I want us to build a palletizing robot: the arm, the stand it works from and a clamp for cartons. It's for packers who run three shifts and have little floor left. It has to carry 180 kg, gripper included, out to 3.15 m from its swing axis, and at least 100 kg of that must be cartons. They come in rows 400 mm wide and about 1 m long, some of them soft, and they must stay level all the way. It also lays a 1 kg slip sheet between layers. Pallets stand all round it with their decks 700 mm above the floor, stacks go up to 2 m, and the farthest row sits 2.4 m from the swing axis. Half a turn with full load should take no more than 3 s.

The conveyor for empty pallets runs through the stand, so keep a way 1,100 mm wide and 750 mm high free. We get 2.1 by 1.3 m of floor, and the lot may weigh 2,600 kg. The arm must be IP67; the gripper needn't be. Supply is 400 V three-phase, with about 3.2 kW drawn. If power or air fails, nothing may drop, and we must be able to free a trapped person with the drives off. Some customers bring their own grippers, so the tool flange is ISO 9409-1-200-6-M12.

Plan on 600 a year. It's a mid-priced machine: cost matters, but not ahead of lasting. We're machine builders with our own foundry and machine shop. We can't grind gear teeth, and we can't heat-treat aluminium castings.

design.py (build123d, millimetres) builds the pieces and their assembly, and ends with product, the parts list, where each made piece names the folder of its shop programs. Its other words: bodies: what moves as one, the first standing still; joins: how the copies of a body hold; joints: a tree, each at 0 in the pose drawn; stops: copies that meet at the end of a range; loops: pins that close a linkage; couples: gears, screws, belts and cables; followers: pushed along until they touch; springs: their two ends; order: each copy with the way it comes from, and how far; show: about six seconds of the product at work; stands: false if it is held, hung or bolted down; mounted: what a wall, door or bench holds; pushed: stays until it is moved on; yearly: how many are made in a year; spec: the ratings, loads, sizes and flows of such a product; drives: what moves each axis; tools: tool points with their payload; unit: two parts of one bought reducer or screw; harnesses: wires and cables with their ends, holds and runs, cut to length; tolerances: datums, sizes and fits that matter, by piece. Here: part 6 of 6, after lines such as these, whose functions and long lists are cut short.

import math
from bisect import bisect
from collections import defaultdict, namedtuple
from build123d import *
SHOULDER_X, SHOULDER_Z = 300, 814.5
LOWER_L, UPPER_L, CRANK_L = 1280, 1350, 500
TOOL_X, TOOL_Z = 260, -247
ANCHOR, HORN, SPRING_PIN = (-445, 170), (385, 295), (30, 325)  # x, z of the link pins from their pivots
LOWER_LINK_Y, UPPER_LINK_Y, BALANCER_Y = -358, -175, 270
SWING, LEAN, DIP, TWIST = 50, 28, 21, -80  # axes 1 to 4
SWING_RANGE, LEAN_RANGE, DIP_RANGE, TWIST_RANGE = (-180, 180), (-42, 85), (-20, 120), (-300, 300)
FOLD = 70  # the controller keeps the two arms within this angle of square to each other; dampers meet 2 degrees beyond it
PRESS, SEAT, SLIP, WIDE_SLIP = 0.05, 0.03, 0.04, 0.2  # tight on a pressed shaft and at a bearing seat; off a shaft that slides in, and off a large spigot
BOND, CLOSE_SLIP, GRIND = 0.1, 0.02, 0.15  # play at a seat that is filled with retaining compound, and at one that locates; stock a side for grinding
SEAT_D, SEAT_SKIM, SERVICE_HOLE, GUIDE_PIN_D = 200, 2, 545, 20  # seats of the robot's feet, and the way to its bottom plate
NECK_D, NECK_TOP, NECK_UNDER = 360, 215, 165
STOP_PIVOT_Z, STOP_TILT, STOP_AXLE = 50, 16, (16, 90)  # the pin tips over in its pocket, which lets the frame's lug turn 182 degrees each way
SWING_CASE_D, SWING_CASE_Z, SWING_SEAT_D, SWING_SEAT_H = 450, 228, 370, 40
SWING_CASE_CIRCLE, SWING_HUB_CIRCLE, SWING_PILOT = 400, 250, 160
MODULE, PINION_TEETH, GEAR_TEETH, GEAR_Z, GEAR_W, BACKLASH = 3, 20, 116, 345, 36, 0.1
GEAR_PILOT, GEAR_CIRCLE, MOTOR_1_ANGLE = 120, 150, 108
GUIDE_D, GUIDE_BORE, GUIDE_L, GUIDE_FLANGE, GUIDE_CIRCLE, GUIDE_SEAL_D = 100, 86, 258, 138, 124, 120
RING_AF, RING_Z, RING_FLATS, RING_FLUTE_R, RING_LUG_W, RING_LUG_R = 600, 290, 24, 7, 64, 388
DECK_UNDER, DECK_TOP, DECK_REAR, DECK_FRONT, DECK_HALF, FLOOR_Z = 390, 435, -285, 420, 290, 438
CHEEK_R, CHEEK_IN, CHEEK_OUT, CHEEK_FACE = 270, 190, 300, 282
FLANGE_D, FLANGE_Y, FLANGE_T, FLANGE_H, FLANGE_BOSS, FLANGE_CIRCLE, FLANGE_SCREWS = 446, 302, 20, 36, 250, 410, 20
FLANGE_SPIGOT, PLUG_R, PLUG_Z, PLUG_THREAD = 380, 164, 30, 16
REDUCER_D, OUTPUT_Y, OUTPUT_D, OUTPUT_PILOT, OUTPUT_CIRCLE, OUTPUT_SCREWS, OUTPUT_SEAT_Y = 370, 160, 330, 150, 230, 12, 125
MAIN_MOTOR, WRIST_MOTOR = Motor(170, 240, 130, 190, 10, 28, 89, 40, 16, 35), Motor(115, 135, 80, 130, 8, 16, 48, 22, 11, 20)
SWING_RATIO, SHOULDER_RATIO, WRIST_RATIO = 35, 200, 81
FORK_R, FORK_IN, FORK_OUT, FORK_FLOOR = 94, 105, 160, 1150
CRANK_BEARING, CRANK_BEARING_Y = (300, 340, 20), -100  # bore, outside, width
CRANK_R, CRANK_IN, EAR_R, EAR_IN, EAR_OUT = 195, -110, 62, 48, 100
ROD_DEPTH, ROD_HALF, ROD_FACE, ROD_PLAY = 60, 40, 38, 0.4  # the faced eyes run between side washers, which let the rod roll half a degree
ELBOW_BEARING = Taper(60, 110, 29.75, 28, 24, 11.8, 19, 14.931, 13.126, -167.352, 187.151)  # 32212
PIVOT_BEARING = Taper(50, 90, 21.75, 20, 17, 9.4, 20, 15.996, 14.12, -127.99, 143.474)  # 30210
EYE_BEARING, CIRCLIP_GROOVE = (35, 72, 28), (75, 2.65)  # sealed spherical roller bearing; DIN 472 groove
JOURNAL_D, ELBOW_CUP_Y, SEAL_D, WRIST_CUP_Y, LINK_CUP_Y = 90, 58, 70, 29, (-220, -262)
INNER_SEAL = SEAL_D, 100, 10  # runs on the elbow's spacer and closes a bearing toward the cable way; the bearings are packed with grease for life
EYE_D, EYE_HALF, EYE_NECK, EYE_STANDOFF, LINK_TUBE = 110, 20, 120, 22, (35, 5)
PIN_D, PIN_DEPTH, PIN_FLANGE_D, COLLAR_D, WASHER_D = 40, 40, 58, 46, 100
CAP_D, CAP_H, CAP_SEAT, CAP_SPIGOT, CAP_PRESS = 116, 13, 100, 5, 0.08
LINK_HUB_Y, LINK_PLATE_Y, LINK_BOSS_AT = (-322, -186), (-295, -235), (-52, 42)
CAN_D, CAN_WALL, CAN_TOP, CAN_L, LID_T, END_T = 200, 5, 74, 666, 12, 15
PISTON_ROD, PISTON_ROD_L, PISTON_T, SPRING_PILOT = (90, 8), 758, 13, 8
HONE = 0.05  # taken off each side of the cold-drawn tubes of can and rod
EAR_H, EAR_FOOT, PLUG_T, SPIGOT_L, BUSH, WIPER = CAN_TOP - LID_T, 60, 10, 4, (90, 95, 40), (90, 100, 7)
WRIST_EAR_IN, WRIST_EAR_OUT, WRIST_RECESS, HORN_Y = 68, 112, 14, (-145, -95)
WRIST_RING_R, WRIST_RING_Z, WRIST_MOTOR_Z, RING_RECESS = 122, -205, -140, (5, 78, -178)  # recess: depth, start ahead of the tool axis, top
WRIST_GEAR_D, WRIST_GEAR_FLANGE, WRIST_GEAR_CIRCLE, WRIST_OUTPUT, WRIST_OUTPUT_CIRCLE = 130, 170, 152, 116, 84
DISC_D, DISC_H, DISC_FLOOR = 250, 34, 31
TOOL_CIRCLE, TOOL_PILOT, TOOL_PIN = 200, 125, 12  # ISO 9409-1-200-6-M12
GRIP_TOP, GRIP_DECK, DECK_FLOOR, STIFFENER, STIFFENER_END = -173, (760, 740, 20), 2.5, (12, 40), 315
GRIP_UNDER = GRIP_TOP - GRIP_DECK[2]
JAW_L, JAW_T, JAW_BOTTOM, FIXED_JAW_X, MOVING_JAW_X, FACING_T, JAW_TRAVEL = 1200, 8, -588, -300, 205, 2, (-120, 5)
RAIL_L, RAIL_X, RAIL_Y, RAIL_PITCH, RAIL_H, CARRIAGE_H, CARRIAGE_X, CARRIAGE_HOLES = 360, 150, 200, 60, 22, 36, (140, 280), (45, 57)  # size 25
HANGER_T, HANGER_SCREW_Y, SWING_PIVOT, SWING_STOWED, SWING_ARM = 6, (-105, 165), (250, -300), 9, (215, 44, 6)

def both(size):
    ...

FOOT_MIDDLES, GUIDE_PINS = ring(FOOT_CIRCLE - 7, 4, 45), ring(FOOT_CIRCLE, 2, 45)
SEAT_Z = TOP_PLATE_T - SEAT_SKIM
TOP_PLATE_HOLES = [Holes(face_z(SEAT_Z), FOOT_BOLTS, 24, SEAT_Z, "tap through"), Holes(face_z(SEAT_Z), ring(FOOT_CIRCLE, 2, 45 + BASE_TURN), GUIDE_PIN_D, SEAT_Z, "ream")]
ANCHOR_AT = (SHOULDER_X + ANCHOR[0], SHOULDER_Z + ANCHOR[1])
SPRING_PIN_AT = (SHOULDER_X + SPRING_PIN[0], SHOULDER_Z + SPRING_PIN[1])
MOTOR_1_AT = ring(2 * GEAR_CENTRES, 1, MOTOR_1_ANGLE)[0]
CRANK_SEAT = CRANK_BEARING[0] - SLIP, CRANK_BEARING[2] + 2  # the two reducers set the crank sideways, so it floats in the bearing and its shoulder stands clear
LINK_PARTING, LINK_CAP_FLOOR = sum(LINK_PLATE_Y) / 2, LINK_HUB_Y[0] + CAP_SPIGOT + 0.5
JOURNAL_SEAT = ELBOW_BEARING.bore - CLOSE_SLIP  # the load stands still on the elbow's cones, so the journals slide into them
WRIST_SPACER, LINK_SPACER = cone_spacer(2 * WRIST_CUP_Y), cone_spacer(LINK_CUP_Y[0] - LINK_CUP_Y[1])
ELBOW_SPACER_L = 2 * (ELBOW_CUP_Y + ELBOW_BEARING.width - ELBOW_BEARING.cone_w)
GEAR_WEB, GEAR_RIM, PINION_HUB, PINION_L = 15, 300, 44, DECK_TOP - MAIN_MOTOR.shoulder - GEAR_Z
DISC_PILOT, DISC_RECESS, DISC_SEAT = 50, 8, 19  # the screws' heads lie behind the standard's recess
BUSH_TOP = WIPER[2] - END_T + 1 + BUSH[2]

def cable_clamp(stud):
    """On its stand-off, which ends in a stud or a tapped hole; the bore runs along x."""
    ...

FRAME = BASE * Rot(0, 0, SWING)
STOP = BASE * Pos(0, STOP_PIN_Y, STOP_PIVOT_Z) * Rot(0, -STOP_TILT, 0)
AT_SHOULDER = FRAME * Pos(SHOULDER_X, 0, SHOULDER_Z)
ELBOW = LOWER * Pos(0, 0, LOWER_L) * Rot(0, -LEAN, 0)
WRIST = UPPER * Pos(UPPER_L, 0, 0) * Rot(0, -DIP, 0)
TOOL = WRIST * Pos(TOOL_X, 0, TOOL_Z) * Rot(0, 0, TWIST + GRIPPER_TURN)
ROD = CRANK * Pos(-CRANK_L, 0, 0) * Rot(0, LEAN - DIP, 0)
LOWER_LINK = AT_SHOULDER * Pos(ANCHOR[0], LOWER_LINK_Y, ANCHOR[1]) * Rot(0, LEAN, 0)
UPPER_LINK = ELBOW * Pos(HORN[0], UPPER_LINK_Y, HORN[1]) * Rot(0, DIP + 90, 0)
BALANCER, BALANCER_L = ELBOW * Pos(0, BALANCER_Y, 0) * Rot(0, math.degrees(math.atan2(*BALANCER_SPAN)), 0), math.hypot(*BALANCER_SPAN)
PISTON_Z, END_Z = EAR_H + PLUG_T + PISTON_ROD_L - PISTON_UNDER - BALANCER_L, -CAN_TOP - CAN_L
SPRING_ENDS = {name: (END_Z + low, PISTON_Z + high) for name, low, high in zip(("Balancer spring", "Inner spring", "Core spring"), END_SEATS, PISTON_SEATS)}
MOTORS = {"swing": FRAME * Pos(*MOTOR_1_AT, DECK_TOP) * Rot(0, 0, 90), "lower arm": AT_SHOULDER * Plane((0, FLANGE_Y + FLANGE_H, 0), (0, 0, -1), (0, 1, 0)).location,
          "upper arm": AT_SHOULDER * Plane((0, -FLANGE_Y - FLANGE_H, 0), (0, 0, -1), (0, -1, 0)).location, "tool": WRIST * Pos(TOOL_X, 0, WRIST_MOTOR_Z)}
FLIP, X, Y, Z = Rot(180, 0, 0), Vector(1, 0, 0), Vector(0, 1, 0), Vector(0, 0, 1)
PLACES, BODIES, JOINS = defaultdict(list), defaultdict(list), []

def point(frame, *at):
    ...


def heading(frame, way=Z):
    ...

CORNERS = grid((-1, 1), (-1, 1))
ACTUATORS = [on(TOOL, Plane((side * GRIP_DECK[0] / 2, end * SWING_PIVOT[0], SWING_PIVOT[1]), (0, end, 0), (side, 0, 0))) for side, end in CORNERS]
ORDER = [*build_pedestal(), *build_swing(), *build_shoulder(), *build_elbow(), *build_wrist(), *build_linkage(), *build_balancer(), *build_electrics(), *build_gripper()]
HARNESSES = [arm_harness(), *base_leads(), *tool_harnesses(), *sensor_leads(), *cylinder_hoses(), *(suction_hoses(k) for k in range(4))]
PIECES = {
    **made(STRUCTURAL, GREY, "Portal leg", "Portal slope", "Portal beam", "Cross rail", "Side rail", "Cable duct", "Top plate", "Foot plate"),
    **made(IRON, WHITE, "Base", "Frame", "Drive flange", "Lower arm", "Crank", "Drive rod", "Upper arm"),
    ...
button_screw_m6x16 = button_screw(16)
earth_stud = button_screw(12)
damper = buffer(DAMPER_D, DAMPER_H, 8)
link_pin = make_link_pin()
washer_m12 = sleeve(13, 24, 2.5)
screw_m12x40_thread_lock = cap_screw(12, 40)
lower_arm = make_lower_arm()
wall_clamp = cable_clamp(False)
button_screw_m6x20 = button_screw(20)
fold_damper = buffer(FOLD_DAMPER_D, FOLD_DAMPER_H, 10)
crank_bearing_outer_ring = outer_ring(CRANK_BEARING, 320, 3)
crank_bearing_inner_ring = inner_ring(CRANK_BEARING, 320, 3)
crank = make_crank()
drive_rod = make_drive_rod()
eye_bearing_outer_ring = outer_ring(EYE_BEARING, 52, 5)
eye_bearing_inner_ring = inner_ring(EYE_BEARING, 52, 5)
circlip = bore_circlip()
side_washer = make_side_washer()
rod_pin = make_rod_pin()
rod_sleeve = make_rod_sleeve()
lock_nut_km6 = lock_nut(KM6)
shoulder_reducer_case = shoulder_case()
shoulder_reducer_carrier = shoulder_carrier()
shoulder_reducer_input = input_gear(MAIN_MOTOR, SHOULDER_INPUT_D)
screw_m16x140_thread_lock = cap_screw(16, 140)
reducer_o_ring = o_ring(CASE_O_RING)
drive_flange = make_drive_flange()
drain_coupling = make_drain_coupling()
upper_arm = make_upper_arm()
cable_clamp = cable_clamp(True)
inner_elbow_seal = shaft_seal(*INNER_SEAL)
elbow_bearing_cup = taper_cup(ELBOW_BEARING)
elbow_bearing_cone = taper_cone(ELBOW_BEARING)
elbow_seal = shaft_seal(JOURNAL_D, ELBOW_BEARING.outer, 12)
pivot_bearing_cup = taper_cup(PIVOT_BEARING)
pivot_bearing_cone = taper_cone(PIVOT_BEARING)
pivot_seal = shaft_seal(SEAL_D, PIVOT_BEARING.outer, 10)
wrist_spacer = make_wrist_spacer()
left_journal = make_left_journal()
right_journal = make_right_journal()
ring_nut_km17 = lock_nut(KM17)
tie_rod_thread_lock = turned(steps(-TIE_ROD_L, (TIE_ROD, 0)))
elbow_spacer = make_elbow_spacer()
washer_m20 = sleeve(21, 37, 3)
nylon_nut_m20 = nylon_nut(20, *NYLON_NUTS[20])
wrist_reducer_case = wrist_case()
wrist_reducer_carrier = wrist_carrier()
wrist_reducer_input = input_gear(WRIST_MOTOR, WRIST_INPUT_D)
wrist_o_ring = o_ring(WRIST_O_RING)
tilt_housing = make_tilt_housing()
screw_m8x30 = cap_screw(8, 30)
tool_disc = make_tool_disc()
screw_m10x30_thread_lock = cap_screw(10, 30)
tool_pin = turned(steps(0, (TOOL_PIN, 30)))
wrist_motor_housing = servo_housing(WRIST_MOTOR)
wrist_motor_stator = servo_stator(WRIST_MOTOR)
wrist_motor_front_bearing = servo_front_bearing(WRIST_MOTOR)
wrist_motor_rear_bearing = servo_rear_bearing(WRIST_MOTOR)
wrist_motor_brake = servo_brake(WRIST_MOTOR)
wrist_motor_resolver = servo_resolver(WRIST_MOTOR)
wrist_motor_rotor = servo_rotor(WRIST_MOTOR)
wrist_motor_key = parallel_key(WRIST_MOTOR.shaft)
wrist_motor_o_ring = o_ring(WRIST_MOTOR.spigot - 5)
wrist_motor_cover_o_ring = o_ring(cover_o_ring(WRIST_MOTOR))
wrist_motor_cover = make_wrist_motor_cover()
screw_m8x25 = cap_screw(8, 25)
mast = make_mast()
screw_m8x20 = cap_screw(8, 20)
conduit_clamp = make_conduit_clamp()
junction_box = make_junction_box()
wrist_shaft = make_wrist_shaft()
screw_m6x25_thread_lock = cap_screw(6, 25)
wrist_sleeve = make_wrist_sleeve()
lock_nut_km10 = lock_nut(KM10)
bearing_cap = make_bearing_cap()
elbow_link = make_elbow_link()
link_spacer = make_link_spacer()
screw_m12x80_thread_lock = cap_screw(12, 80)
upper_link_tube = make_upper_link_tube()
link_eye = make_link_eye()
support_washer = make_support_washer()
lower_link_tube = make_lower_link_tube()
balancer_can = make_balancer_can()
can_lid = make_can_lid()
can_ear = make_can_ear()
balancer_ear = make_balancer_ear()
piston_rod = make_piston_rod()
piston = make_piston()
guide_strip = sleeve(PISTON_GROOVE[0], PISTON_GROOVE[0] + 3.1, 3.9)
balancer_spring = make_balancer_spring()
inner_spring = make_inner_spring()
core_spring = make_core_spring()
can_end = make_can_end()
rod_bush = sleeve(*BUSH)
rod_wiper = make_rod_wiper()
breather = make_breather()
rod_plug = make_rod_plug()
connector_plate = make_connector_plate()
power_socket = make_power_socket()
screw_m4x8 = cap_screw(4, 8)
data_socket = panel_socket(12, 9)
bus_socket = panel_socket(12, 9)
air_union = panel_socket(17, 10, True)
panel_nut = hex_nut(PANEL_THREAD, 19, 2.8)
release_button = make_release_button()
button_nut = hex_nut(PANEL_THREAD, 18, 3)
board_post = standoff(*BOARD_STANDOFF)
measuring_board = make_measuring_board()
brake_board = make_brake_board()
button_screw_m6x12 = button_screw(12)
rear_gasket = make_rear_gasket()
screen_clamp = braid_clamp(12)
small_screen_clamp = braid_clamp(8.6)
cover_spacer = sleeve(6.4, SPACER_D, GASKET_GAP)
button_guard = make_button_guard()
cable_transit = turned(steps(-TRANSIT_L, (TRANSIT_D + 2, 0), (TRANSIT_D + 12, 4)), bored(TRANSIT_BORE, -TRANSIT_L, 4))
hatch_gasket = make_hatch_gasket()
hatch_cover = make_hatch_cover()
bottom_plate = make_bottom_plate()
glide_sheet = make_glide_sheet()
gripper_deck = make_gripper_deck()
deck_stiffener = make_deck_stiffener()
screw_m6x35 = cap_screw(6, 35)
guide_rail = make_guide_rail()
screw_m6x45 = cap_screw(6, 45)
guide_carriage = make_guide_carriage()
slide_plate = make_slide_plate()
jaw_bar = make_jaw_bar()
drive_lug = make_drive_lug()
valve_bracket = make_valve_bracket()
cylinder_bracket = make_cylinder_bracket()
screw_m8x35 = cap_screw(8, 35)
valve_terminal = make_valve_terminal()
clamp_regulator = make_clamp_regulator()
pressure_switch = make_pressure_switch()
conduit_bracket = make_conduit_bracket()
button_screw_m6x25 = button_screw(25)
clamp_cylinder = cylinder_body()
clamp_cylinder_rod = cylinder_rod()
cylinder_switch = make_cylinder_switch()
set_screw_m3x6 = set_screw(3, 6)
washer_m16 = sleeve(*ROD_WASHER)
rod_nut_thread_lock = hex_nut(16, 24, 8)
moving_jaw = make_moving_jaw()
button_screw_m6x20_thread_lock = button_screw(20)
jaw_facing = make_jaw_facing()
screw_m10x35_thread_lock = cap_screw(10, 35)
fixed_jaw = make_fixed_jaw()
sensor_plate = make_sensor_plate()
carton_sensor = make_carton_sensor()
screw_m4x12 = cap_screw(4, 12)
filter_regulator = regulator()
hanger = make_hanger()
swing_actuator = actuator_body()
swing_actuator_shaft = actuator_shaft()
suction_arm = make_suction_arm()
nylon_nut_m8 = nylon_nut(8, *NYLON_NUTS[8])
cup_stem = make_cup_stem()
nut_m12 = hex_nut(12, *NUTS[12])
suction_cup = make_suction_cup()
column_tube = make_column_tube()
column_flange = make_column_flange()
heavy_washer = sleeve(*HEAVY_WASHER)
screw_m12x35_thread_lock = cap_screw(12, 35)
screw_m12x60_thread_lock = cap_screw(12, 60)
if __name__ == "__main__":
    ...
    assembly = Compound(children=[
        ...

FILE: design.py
        *[place * button_screw_m6x16 for place in PLACES["Button screw M6x16"]],  # Button screw M6x16
        *[place * earth_stud for place in PLACES["Earth stud"]],  # Earth stud
        *[place * damper for place in PLACES["Damper"]],  # Damper
        *[place * link_pin for place in PLACES["Link pin"]],  # Link pin
        *[place * washer_m12 for place in PLACES["Washer M12"]],  # Washer M12
        *[place * screw_m12x40_thread_lock for place in PLACES["Screw M12x40, thread lock"]],  # Screw M12x40, thread lock
        *[place * lower_arm for place in PLACES["Lower arm"]],  # Lower arm
        *[place * wall_clamp for place in PLACES["Wall clamp"]],  # Wall clamp
        *[place * button_screw_m6x20 for place in PLACES["Button screw M6x20"]],  # Button screw M6x20
        *[place * fold_damper for place in PLACES["Fold damper"]],  # Fold damper
        *[place * crank_bearing_outer_ring for place in PLACES["Crank bearing outer ring"]],  # Crank bearing outer ring
        *[place * crank_bearing_inner_ring for place in PLACES["Crank bearing inner ring"]],  # Crank bearing inner ring
        *[place * crank for place in PLACES["Crank"]],  # Crank
        *[place * drive_rod for place in PLACES["Drive rod"]],  # Drive rod
        *[place * eye_bearing_outer_ring for place in PLACES["Eye bearing outer ring"]],  # Eye bearing outer ring
        *[place * eye_bearing_inner_ring for place in PLACES["Eye bearing inner ring"]],  # Eye bearing inner ring
        *[place * circlip for place in PLACES["Circlip"]],  # Circlip
        *[place * side_washer for place in PLACES["Side washer"]],  # Side washer
        *[place * rod_pin for place in PLACES["Rod pin"]],  # Rod pin
        *[place * rod_sleeve for place in PLACES["Rod sleeve"]],  # Rod sleeve
        *[place * lock_nut_km6 for place in PLACES["Lock nut KM6"]],  # Lock nut KM6
        *[place * shoulder_reducer_case for place in PLACES["Shoulder reducer case"]],  # Shoulder reducer case
        *[place * shoulder_reducer_carrier for place in PLACES["Shoulder reducer carrier"]],  # Shoulder reducer carrier
        *[place * shoulder_reducer_input for place in PLACES["Shoulder reducer input"]],  # Shoulder reducer input
        *[place * screw_m16x140_thread_lock for place in PLACES["Screw M16x140, thread lock"]],  # Screw M16x140, thread lock
        *[place * reducer_o_ring for place in PLACES["Reducer O-ring"]],  # Reducer O-ring
        *[place * drive_flange for place in PLACES["Drive flange"]],  # Drive flange
        *[place * drain_coupling for place in PLACES["Drain coupling"]],  # Drain coupling
        *[place * upper_arm for place in PLACES["Upper arm"]],  # Upper arm
        *[place * cable_clamp for place in PLACES["Cable clamp"]],  # Cable clamp
        *[place * inner_elbow_seal for place in PLACES["Inner elbow seal"]],  # Inner elbow seal
        *[place * elbow_bearing_cup for place in PLACES["Elbow bearing cup"]],  # Elbow bearing cup
        *[place * elbow_bearing_cone for place in PLACES["Elbow bearing cone"]],  # Elbow bearing cone
        *[place * elbow_seal for place in PLACES["Elbow seal"]],  # Elbow seal
        *[place * pivot_bearing_cup for place in PLACES["Pivot bearing cup"]],  # Pivot bearing cup
        *[place * pivot_bearing_cone for place in PLACES["Pivot bearing cone"]],  # Pivot bearing cone
        *[place * pivot_seal for place in PLACES["Pivot seal"]],  # Pivot seal
        *[place * wrist_spacer for place in PLACES["Wrist spacer"]],  # Wrist spacer
        *[place * left_journal for place in PLACES["Left journal"]],  # Left journal
        *[place * right_journal for place in PLACES["Right journal"]],  # Right journal
        *[place * ring_nut_km17 for place in PLACES["Ring nut KM17"]],  # Ring nut KM17
        *[place * tie_rod_thread_lock for place in PLACES["Tie rod, thread lock"]],  # Tie rod, thread lock
        *[place * elbow_spacer for place in PLACES["Elbow spacer"]],  # Elbow spacer
        *[place * washer_m20 for place in PLACES["Washer M20"]],  # Washer M20
        *[place * nylon_nut_m20 for place in PLACES["Nylon nut M20"]],  # Nylon nut M20
        *[place * wrist_reducer_case for place in PLACES["Wrist reducer case"]],  # Wrist reducer case
        *[place * wrist_reducer_carrier for place in PLACES["Wrist reducer carrier"]],  # Wrist reducer carrier
        *[place * wrist_reducer_input for place in PLACES["Wrist reducer input"]],  # Wrist reducer input
        *[place * wrist_o_ring for place in PLACES["Wrist O-ring"]],  # Wrist O-ring
        *[place * tilt_housing for place in PLACES["Tilt housing"]],  # Tilt housing
        *[place * screw_m8x30 for place in PLACES["Screw M8x30"]],  # Screw M8x30
        *[place * tool_disc for place in PLACES["Tool disc"]],  # Tool disc
        *[place * screw_m10x30_thread_lock for place in PLACES["Screw M10x30, thread lock"]],  # Screw M10x30, thread lock
        *[place * tool_pin for place in PLACES["Tool pin"]],  # Tool pin
        *[place * wrist_motor_housing for place in PLACES["Wrist motor housing"]],  # Wrist motor housing
        *[place * wrist_motor_stator for place in PLACES["Wrist motor stator"]],  # Wrist motor stator
        *[place * wrist_motor_front_bearing for place in PLACES["Wrist motor front bearing"]],  # Wrist motor front bearing
        *[place * wrist_motor_rear_bearing for place in PLACES["Wrist motor rear bearing"]],  # Wrist motor rear bearing
        *[place * wrist_motor_brake for place in PLACES["Wrist motor brake"]],  # Wrist motor brake
        *[place * wrist_motor_resolver for place in PLACES["Wrist motor resolver"]],  # Wrist motor resolver
        *[place * wrist_motor_rotor for place in PLACES["Wrist motor rotor"]],  # Wrist motor rotor
        *[place * wrist_motor_key for place in PLACES["Wrist motor key"]],  # Wrist motor key
        *[place * wrist_motor_o_ring for place in PLACES["Wrist motor O-ring"]],  # Wrist motor O-ring
        *[place * wrist_motor_cover_o_ring for place in PLACES["Wrist motor cover O-ring"]],  # Wrist motor cover O-ring
        *[place * wrist_motor_cover for place in PLACES["Wrist motor cover"]],  # Wrist motor cover
        *[place * screw_m8x25 for place in PLACES["Screw M8x25"]],  # Screw M8x25
        *[place * mast for place in PLACES["Mast"]],  # Mast
        *[place * screw_m8x20 for place in PLACES["Screw M8x20"]],  # Screw M8x20
        *[place * conduit_clamp for place in PLACES["Conduit clamp"]],  # Conduit clamp
        *[place * junction_box for place in PLACES["Junction box"]],  # Junction box
        *[place * wrist_shaft for place in PLACES["Wrist shaft"]],  # Wrist shaft
        *[place * screw_m6x25_thread_lock for place in PLACES["Screw M6x25, thread lock"]],  # Screw M6x25, thread lock
        *[place * wrist_sleeve for place in PLACES["Wrist sleeve"]],  # Wrist sleeve
        *[place * lock_nut_km10 for place in PLACES["Lock nut KM10"]],  # Lock nut KM10
        *[place * bearing_cap for place in PLACES["Bearing cap"]],  # Bearing cap
        *[place * elbow_link for place in PLACES["Elbow link"]],  # Elbow link
        *[place * link_spacer for place in PLACES["Link spacer"]],  # Link spacer
        *[place * screw_m12x80_thread_lock for place in PLACES["Screw M12x80, thread lock"]],  # Screw M12x80, thread lock
        *[place * upper_link_tube for place in PLACES["Upper link tube"]],  # Upper link tube
        *[place * link_eye for place in PLACES["Link eye"]],  # Link eye
        *[place * support_washer for place in PLACES["Support washer"]],  # Support washer
        *[place * lower_link_tube for place in PLACES["Lower link tube"]],  # Lower link tube
        *[place * balancer_can for place in PLACES["Balancer can"]],  # Balancer can
        *[place * can_lid for place in PLACES["Can lid"]],  # Can lid
        *[place * can_ear for place in PLACES["Can ear"]],  # Can ear
        *[place * balancer_ear for place in PLACES["Balancer ear"]],  # Balancer ear
        *[place * piston_rod for place in PLACES["Piston rod"]],  # Piston rod
        *[place * piston for place in PLACES["Piston"]],  # Piston
        *[place * guide_strip for place in PLACES["Guide strip"]],  # Guide strip
        *[place * balancer_spring for place in PLACES["Balancer spring"]],  # Balancer spring
        *[place * inner_spring for place in PLACES["Inner spring"]],  # Inner spring
        *[place * core_spring for place in PLACES["Core spring"]],  # Core spring
        *[place * can_end for place in PLACES["Can end"]],  # Can end
        *[place * rod_bush for place in PLACES["Rod bush"]],  # Rod bush
        *[place * rod_wiper for place in PLACES["Rod wiper"]],  # Rod wiper
        *[place * breather for place in PLACES["Breather"]],  # Breather
        *[place * rod_plug for place in PLACES["Rod plug"]],  # Rod plug
        *[place * connector_plate for place in PLACES["Connector plate"]],  # Connector plate
        *[place * power_socket for place in PLACES["Power socket"]],  # Power socket
        *[place * screw_m4x8 for place in PLACES["Screw M4x8"]],  # Screw M4x8
        *[place * data_socket for place in PLACES["Data socket"]],  # Data socket
        *[place * bus_socket for place in PLACES["Bus socket"]],  # Bus socket
        *[place * air_union for place in PLACES["Air union"]],  # Air union
        *[place * panel_nut for place in PLACES["Panel nut"]],  # Panel nut
        *[place * release_button for place in PLACES["Release button"]],  # Release button
        *[place * button_nut for place in PLACES["Button nut"]],  # Button nut
        *[place * board_post for place in PLACES["Board post"]],  # Board post
        *[place * measuring_board for place in PLACES["Measuring board"]],  # Measuring board
        *[place * brake_board for place in PLACES["Brake board"]],  # Brake board
        *[place * button_screw_m6x12 for place in PLACES["Button screw M6x12"]],  # Button screw M6x12
        *[place * rear_gasket for place in PLACES["Rear gasket"]],  # Rear gasket
        *[place * screen_clamp for place in PLACES["Screen clamp"]],  # Screen clamp
        *[place * small_screen_clamp for place in PLACES["Small screen clamp"]],  # Small screen clamp
        *[place * cover_spacer for place in PLACES["Cover spacer"]],  # Cover spacer
        *[place * button_guard for place in PLACES["Button guard"]],  # Button guard
        *[place * cable_transit for place in PLACES["Cable transit"]],  # Cable transit
        *[place * hatch_gasket for place in PLACES["Hatch gasket"]],  # Hatch gasket
        *[place * hatch_cover for place in PLACES["Hatch cover"]],  # Hatch cover
        *[place * bottom_plate for place in PLACES["Bottom plate"]],  # Bottom plate
        *[place * glide_sheet for place in PLACES["Glide sheet"]],  # Glide sheet
        *[place * gripper_deck for place in PLACES["Gripper deck"]],  # Gripper deck
        *[place * deck_stiffener for place in PLACES["Deck stiffener"]],  # Deck stiffener
        *[place * screw_m6x35 for place in PLACES["Screw M6x35"]],  # Screw M6x35
        *[place * guide_rail for place in PLACES["Guide rail"]],  # Guide rail
        *[place * screw_m6x45 for place in PLACES["Screw M6x45"]],  # Screw M6x45
        *[place * guide_carriage for place in PLACES["Guide carriage"]],  # Guide carriage
        *[place * slide_plate for place in PLACES["Slide plate"]],  # Slide plate
        *[place * jaw_bar for place in PLACES["Jaw bar"]],  # Jaw bar
        *[place * drive_lug for place in PLACES["Drive lug"]],  # Drive lug
        *[place * valve_bracket for place in PLACES["Valve bracket"]],  # Valve bracket
        *[place * cylinder_bracket for place in PLACES["Cylinder bracket"]],  # Cylinder bracket
        *[place * screw_m8x35 for place in PLACES["Screw M8x35"]],  # Screw M8x35
        *[place * valve_terminal for place in PLACES["Valve terminal"]],  # Valve terminal
        *[place * clamp_regulator for place in PLACES["Clamp regulator"]],  # Clamp regulator
        *[place * pressure_switch for place in PLACES["Pressure switch"]],  # Pressure switch
        *[place * conduit_bracket for place in PLACES["Conduit bracket"]],  # Conduit bracket
        *[place * button_screw_m6x25 for place in PLACES["Button screw M6x25"]],  # Button screw M6x25
        *[place * clamp_cylinder for place in PLACES["Clamp cylinder"]],  # Clamp cylinder
        *[place * clamp_cylinder_rod for place in PLACES["Clamp cylinder rod"]],  # Clamp cylinder rod
        *[place * cylinder_switch for place in PLACES["Cylinder switch"]],  # Cylinder switch
        *[place * set_screw_m3x6 for place in PLACES["Set screw M3x6"]],  # Set screw M3x6
        *[place * washer_m16 for place in PLACES["Washer M16"]],  # Washer M16
        *[place * rod_nut_thread_lock for place in PLACES["Rod nut, thread lock"]],  # Rod nut, thread lock
        *[place * moving_jaw for place in PLACES["Moving jaw"]],  # Moving jaw
        *[place * button_screw_m6x20_thread_lock for place in PLACES["Button screw M6x20, thread lock"]],  # Button screw M6x20, thread lock
        *[place * jaw_facing for place in PLACES["Jaw facing"]],  # Jaw facing
        *[place * screw_m10x35_thread_lock for place in PLACES["Screw M10x35, thread lock"]],  # Screw M10x35, thread lock
        *[place * fixed_jaw for place in PLACES["Fixed jaw"]],  # Fixed jaw
        *[place * sensor_plate for place in PLACES["Sensor plate"]],  # Sensor plate
        *[place * carton_sensor for place in PLACES["Carton sensor"]],  # Carton sensor
        *[place * screw_m4x12 for place in PLACES["Screw M4x12"]],  # Screw M4x12
        *[place * filter_regulator for place in PLACES["Filter regulator"]],  # Filter regulator
        *[place * hanger for place in PLACES["Hanger"]],  # Hanger
        *[place * swing_actuator for place in PLACES["Swing actuator"]],  # Swing actuator
        *[place * swing_actuator_shaft for place in PLACES["Swing actuator shaft"]],  # Swing actuator shaft
        *[place * suction_arm for place in PLACES["Suction arm"]],  # Suction arm
        *[place * nylon_nut_m8 for place in PLACES["Nylon nut M8"]],  # Nylon nut M8
        *[place * cup_stem for place in PLACES["Cup stem"]],  # Cup stem
        *[place * nut_m12 for place in PLACES["Nut M12"]],  # Nut M12
        *[place * suction_cup for place in PLACES["Suction cup"]],  # Suction cup
        *[place * column_tube for place in PLACES["Column tube"]],  # Column tube
        *[place * column_flange for place in PLACES["Column flange"]],  # Column flange
        *[place * heavy_washer for place in PLACES["Heavy washer"]],  # Heavy washer
        *[place * screw_m12x35_thread_lock for place in PLACES["Screw M12x35, thread lock"]],  # Screw M12x35, thread lock
        *[place * screw_m12x60_thread_lock for place in PLACES["Screw M12x60, thread lock"]],  # Screw M12x60, thread lock
    ])


def hinge(name, parent, child, frame, axis, span=None, pose=0, **more):
    return {"name": name, "type": "hinge", "on": parent, "moves": child, "at": point(frame, 0, 0, 0), "axis": heading(frame, axis), **({"range": [a - pose for a in span]} if span else {}), **more}


def loop(first, second, frame, z):
    return {"between": [first, second], "at": point(frame, 0, 0, z), "axis": heading(frame, Y)}


def seats(size, *points, **more):
    """Round faces, each by a point on it, that are held to an ISO 286 band about the size as drawn."""
    return [{"at": list(at), "size": size, "ra": 1.6, **more} for at in points]


def servo(joint, motor, copy, rated, peak, speed):
    return {"joint": joint, "by": [f"{motor} stator-{copy}", f"{motor} rotor-{copy}"], "rated": rated, "peak": peak, "speed": speed, "brake": True}


def flats(place, *points):
    """Plane faces, each by a point on it, that are held within so much of their place."""
    return [{"at": list(at), "place": place} for at in points]


EYE_SEAT_R, ELBOW_SEAT_R, PIVOT_SEAT_R = ((d - SEAT) / 2 for d in (EYE_BEARING[1], ELBOW_BEARING.outer, PIVOT_BEARING.outer))
EYE_PIN_R, ELBOW_PIN_R, PIVOT_PIN_R = EYE_BEARING[0] / 2, JOURNAL_SEAT / 2, (PIVOT_BEARING.bore + SEAT) / 2
LINK_PIN_Y = LOWER_LINK_Y + EYE_STANDOFF + PIN_DEPTH / 2
TRUE_RUNNING, IN_LINE = 0.02, 0.06  # position zones: of a shoulder motor's seat to its reducer's, and of seats that carry one shaft or one pair of gears
ROD_PIN_SEATS = seats("H7", *((COLLAR_D / 2 - CRANK_L, y, 0) for y in both(EAR_OUT - 20)), position=0.1)
CLOSE_SIZES = {
    "Top plate": [feature for x, y in TOP_PLATE_HOLES[1].points for feature in seats("H7", (x + GUIDE_PIN_D / 2, y, SEAT_Z / 2), position=0.08)],
    "Guide pin": seats("js6", ((GUIDE_PIN_D + SEAT) / 2, 0, -SEAT_Z / 2)) + seats("h7", ((GUIDE_PIN_D - 0.1) / 2, 0, 6)),
    "Zero post": seats("js6", ((GUIDE_PIN_D + SEAT) / 2, 0, -10)),
    "Stop axle": seats("js6", ((STOP_AXLE[0] + PRESS) / 2, 0, -STOP_AXLE[1] / 2)),
    "Base": seats("H7", (SWING_PILOT / 2, 0, NECK_TOP - 5), *((x + GUIDE_PIN_D / 2, y, 10) for x, y in GUIDE_PINS), position=0.1) + seats("H8", (GUIDE_SEAL_D / 2, 0, NECK_TOP - 17)),
    "Frame": (seats("H7", (SWING_SEAT_D / 2, 0, RING_Z + 20), (MOTOR_1_AT[0] + MAIN_MOTOR.spigot / 2, MOTOR_1_AT[1], DECK_TOP - 6), position=IN_LINE)
              + seats("H7", *((SHOULDER_X, y, SHOULDER_Z + REDUCER_D / 2) for y in both(CHEEK_FACE - 30)), position=0.12) + seats("H8", (GUIDE_D / 2, 0, DECK_TOP - 20))
              + seats("JS7", (ANCHOR_AT[0] + PIN_D / 2, LINK_PIN_Y, ANCHOR_AT[1]), (SPRING_PIN_AT[0] + PIN_D / 2, BALANCER_Y - PIN_DEPTH, SPRING_PIN_AT[1]))),
    "Guide tube": seats("h9", ((GUIDE_D - SLIP) / 2, 0, 20 - GUIDE_L), ra=0.8),
    "Pinion": seats("H6", (-MAIN_MOTOR.shaft / 2, 0, GEAR_W), ra=0.8),
    "Centre gear": seats("H6", (GEAR_PILOT / 2, 0, GEAR_WEB / 2), ra=0.8),
    "Drive flange": seats("js6", ((FLANGE_SPIGOT - CLOSE_SLIP) / 2, 0, -4)) + seats("H6", (MAIN_MOTOR.spigot / 2, 0, FLANGE_H - 6), position=TRUE_RUNNING),
    "Lower arm": (seats("JS8", (0, CRANK_BEARING_Y + 10, (CRANK_BEARING[1] + BOND) / 2), position=IN_LINE)
                  + seats("H7", (OUTPUT_PILOT / 2, OUTPUT_Y - 6, 0), *((JOURNAL_D / 2, y, LOWER_L) for y in both(FORK_OUT - 20)), position=IN_LINE)),
    "Crank": (seats("h7", (0, CRANK_BEARING_Y + 10, CRANK_SEAT[0] / 2), position=0.1)
              + seats("H7", (OUTPUT_PILOT / 2, 6 - OUTPUT_Y, 0), position=IN_LINE) + ROD_PIN_SEATS),
    "Upper arm": (seats("JS7", *((x, side * y, r) for x, y, r in ((0, ELBOW_CUP_Y + 10, ELBOW_SEAT_R), (UPPER_L, WRIST_CUP_Y + 10, PIVOT_SEAT_R)) for side in (-1, 1)), position=IN_LINE)
                  + ROD_PIN_SEATS + seats("H8", *((0, y, INNER_SEAL[1] / 2) for y in both(ELBOW_CUP_Y - 6)))),
    "Elbow link": (seats("JS7", (0, LINK_CUP_Y[0] + 10, PIVOT_SEAT_R), (0, LINK_CUP_Y[1] - 10, PIVOT_SEAT_R), position=IN_LINE) + seats("H7", (0, LINK_HUB_Y[0] + 3, CAP_SEAT / 2))
                   + seats("JS7", (ANCHOR[0] + PIN_D / 2, LINK_PIN_Y, ANCHOR[1]), (HORN[0] + PIN_D / 2, UPPER_LINK_Y - PIN_DEPTH, HORN[1]), position=0.2)),
    "Tilt housing": (seats("JS7", (HORN[0] + PIN_D / 2, UPPER_LINK_Y + PIN_DEPTH, HORN[1]), position=0.2) + seats("H7", *((SEAL_D / 2, y, 0) for y in both(WRIST_EAR_IN + 15)), position=IN_LINE)
                     + seats("H7", *((CAP_SEAT / 2, y, 0) for y in both(WRIST_EAR_OUT - 4)), (TOOL_X + WRIST_GEAR_D / 2, 0, WRIST_RING_Z + 27))
                     + seats("H7", (TOOL_X + WRIST_MOTOR.spigot / 2, 0, WRIST_MOTOR_Z - 6), position=0.05)),
    "Drive rod": seats("JS7", (EYE_SEAT_R, 0, 0), (EYE_SEAT_R, 0, LOWER_L), position=0.2) + flats(0.1, *((WASHER_D / 2 - 6, y, z) for y in both(ROD_FACE) for z in (0, LOWER_L))),
    **{name: seats("JS7", (EYE_SEAT_R, 0, 0), position=0.1) for name in ("Link eye", "Balancer ear", "Can ear")},
    "Link pin": seats("h6", (EYE_PIN_R, 0, EYE_STANDOFF)) + seats("js6", ((PIN_D + SEAT) / 2, 0, -PIN_DEPTH / 2)),
    "Rod pin": seats("h6", (EYE_PIN_R, 0, 0)) + seats("js6", ((COLLAR_D + PRESS) / 2, 0, 20 - EAR_OUT)),
    "Rod sleeve": seats("js7", ((COLLAR_D - SLIP) / 2, 0, EAR_OUT - 20)),
    "Left journal": seats("js6", (ELBOW_PIN_R, 0, ELBOW_CUP_Y + 10), ((JOURNAL_D - CLOSE_SLIP) / 2, 0, FORK_IN)) + seats("h6", (EYE_PIN_R, 0, BALANCER_Y)),
    "Right journal": seats("js6", (ELBOW_PIN_R, 0, ELBOW_CUP_Y + 10), ((JOURNAL_D - CLOSE_SLIP) / 2, 0, FORK_IN), (PIVOT_PIN_R, 0, -LINK_CUP_Y[0])),
    "Wrist shaft": seats("js6", ((PIVOT_BEARING.bore - CLOSE_SLIP) / 2, 0, 0), ((SEAL_D - CLOSE_SLIP) / 2, 0, -WRIST_EAR_IN)),
    "Wrist sleeve": seats("js6", ((SEAL_D - CLOSE_SLIP) / 2, 0, WRIST_EAR_IN)) + seats("H7", (PIVOT_BEARING.bore / 2, 0, WRIST_EAR_IN)),
    **{name: flats(0.01, (bore[0][0] + 1, 0, outside[-1][1])) for name, (outside, bore) in (("Wrist spacer", WRIST_SPACER), ("Link spacer", LINK_SPACER))},
    "Elbow spacer": flats(0.01, (ELBOW_BEARING.bore / 2 + 2, 0, ELBOW_SPACER_L)) + seats("h9", (SEAL_D / 2, 0, INNER_SEAL[2]), ra=0.8),
    "Bearing cap": seats("js6", ((CAP_SEAT + CAP_PRESS) / 2, 0, -CAP_SPIGOT / 2)),
    "Tool disc": seats("H7", (TOOL_PILOT / 2, 0, DISC_RECESS / 2), (DISC_PILOT / 2, 0, DISC_FLOOR - 4)),
    "Column flange": seats("h8", ((TOOL_PILOT - SLIP) / 2, 0, -3)),
    "Gripper deck": seats("H8", (TOOL_PILOT / 2, 0, GRIP_DECK[2] - 4)),
    "Can end": seats("H7", (BUSH[1] / 2, 0, BUSH_TOP - 10)) + seats("H8", (WIPER[1] / 2, 0, WIPER[2] / 2 - END_T)),
    "Balancer can": seats("H9", (CAN_D / 2 - CAN_WALL + HONE, 0, CAN_L / 2), ra=0.4),

    "Piston rod": seats("h8", (PISTON_ROD[0] / 2 - HONE, 0, PISTON_ROD_L / 2), ra=0.4),
}
DATUMS = {  # the face on which a piece seats, and the register that centres it
    "Drive flange": [[FLANGE_SPIGOT / 2 + 6, 0, 0], [(FLANGE_SPIGOT - CLOSE_SLIP) / 2, 0, -4]],
    "Frame": [[SWING_CASE_D / 2 - 5, 0, RING_Z], [SWING_SEAT_D / 2, 0, RING_Z + 20]],
    "Lower arm": [[OUTPUT_PILOT / 2 + 15, OUTPUT_Y, 0], [OUTPUT_PILOT / 2, OUTPUT_Y - 6, 0]],
    "Crank": [[OUTPUT_PILOT / 2 + 15, -OUTPUT_Y, 0], [OUTPUT_PILOT / 2, 6 - OUTPUT_Y, 0]],
    "Tilt housing": [[TOOL_X + WRIST_GEAR_CIRCLE / 2, 0, WRIST_RING_Z + 15], [TOOL_X + WRIST_GEAR_D / 2, 0, WRIST_RING_Z + 27]],
}
ARMS = [f"suction arm {k}" for k in (1, 2, 3, 4)]
product = {
    "name": "Four-axis palletizing robot on a portal pedestal, with a carton clamp",
    "yearly": 600,
    "pieces": PIECES,
    "bodies": dict(BODIES),
    "joins": JOINS,  # welds are MAG, and TIG on the aluminium column and the stainless rod; the glue at the crank's bearing is retaining compound
    "joints": [
        hinge("swing", "pedestal", "frame", FRAME * Pos(0, 0, RING_Z), Z, SWING_RANGE, SWING),
        hinge("lower arm", "frame", "lower arm", AT_SHOULDER, Y, LEAN_RANGE, LEAN),
        hinge("upper arm", "frame", "crank", AT_SHOULDER, Y, DIP_RANGE, DIP, after={"lower arm": DIP_RANGE[1] - FOLD - LEAN}),  # each arm reaches its ends only while the other keeps within FOLD of it
        hinge("elbow", "lower arm", "upper arm", ELBOW, Y),
        hinge("drive rod", "crank", "drive rod", ROD, Y),
        hinge("elbow link", "lower arm", "elbow link", ELBOW * Pos(0, LINK_PARTING, 0), Y),
        hinge("lower link", "frame", "lower link", LOWER_LINK, Y),
        hinge("upper link", "elbow link", "upper link", UPPER_LINK, Y),
        hinge("wrist", "upper arm", "tilt housing", WRIST, Y),
        hinge("tool", "tilt housing", "tool", TOOL, Z, TWIST_RANGE, TWIST),
        hinge("balancer", "lower arm", "can", BALANCER, Y),
        {"name": "balancer rod", "type": "slide", "on": "can", "moves": "piston", "at": point(BALANCER, 0, 0, END_Z), "axis": heading(BALANCER, -Z), "range": [-35, 280]},
        hinge("stop pin", "pedestal", "stop pin", STOP, Y, both(STOP_TILT), -STOP_TILT, holds_by="load"),
        hinge("centre gear", "frame", "centre gear", FRAME * Pos(0, 0, GEAR_Z), Z),
        *(hinge(f"{joint} rotor", "tilt housing" if joint == "tool" else "frame", f"{joint} rotor", place, Z) for joint, place in MOTORS.items()),
        {"name": "clamp", "type": "slide", "on": "tool", "moves": "jaw", "at": point(TOOL, MOVING_JAW_X, 0, GRIP_UNDER - RAIL_H), "axis": heading(TOOL, X), "range": list(JAW_TRAVEL)},
        *(hinge(arm, "tool", arm, place, Z * -side * end, (0, 90), SWING_STOWED) for arm, place, (side, end) in zip(ARMS, ACTUATORS, CORNERS)),
    ],
    "stops": [*({"joint": "clamp", "at": at, "between": ["Clamp cylinder rod-1", "Clamp cylinder-1"]} for at in JAW_TRAVEL),
              *({"joint": "stop pin", "at": at, "between": ["Stop pin-1", "Base-1"]} for at in (0, 2 * STOP_TILT))],
    "followers": [{"joint": "stop pin", "between": ["Stop pin-1", "Frame-1"], "pushed": True}],
    "loops": [loop("drive rod", "upper arm", ROD, LOWER_L), loop("lower link", "elbow link", LOWER_LINK, LOWER_L), loop("upper link", "tilt housing", UPPER_LINK, UPPER_L),
              loop("piston", "frame", BALANCER, -BALANCER_L)],
    "couples": [
        {"follows": "centre gear", "drive": "swing", "ratio": SWING_RATIO, "between": ["Swing reducer input-1", "Swing reducer carrier-1"], "unit": True},
        {"follows": "swing rotor", "drive": "centre gear", "ratio": -GEAR_TEETH / PINION_TEETH, "between": ["Pinion-1", "Centre gear-1"]},
        {"follows": "lower arm rotor", "drive": "lower arm", "ratio": SHOULDER_RATIO, "between": ["Shoulder reducer input-1", "Shoulder reducer carrier-1"], "unit": True},
        {"follows": "upper arm rotor", "drive": "upper arm", "ratio": -SHOULDER_RATIO, "between": ["Shoulder reducer input-2", "Shoulder reducer carrier-2"], "unit": True},
        {"follows": "tool rotor", "drive": "tool", "ratio": WRIST_RATIO, "between": ["Wrist reducer input-1", "Wrist reducer carrier-1"], "unit": True},
    ],
    "springs": [{"copy": f"{name}-1", "from": ["can", point(BALANCER, 0, 0, low)], "to": ["piston", point(BALANCER, 0, 0, high)]} for name, (low, high) in SPRING_ENDS.items()],
    "drives": [
        servo("swing", "Motor", 1, 3100, 7800, 130), servo("lower arm", "Motor", 2, 4700, 11900, 130), servo("upper arm", "Motor", 3, 4700, 11900, 130), servo("tool", "Wrist motor", 1, 400, 1000, 300),
        {"joint": "clamp", "by": ["Clamp cylinder-1", "Clamp cylinder rod-1"], "rated": 3360, "peak": 3360, "speed": 250},
        *({"joint": arm, "by": [f"Swing actuator-{k}", f"Swing actuator shaft-{k}"], "rated": 5, "peak": 5, "speed": 180} for k, arm in enumerate(ARMS, 1)),
    ],
    "tools": [{"on": "Gripper deck-1", "at": point(TOOL, (FIXED_JAW_X + MOVING_JAW_X) / 2, 0, JAW_BOTTOM + 150), "payload_kg": 110}],  # the arm's 180 kg less 70 kg of gripper; the cups lift slip sheets only
    "tolerances": {name: {"general": "ISO 2768-mK", "features": features, **({"datums": DATUMS[name]} if name in DATUMS else {})} for name, features in CLOSE_SIZES.items()},
    "harnesses": HARNESSES,
    "order": ORDER,
    "show": [
        {"move": {"lower arm": 12, "upper arm": 24, "clamp": JAW_TRAVEL[1]}, "seconds": 1},
        {"move": {"clamp": -100}, "seconds": 0.5},
        {"move": {"lower arm": -18, "upper arm": -8}, "seconds": 0.8},
        {"move": {"swing": -100, "tool": 100}, "seconds": 1.2},
        {"move": {"lower arm": 22, "upper arm": 48}, "seconds": 0.9},
        {"move": {"clamp": JAW_TRAVEL[1]}, "seconds": 0.5},
        {"move": {"lower arm": 0, "upper arm": 0, **{arm: 90 - SWING_STOWED for arm in ARMS}}, "seconds": 0.9},
        {"move": {"swing": 0, "tool": 0, "clamp": 0, **{arm: 0 for arm in ARMS}}, "seconds": 1.2},
    ],
    "stands": False,
    "mounted": [f"Foot plate-{k}" for k in (1, 2, 3, 4)],
    "spec": {"grams": 2_310_000, "volts": 400, "watts": 3200, "ip": 67},  # the arm's 1650 kg, with my estimate of 590 kg for the pedestal and 70 for the gripper; IP67 holds for the arm alone
}
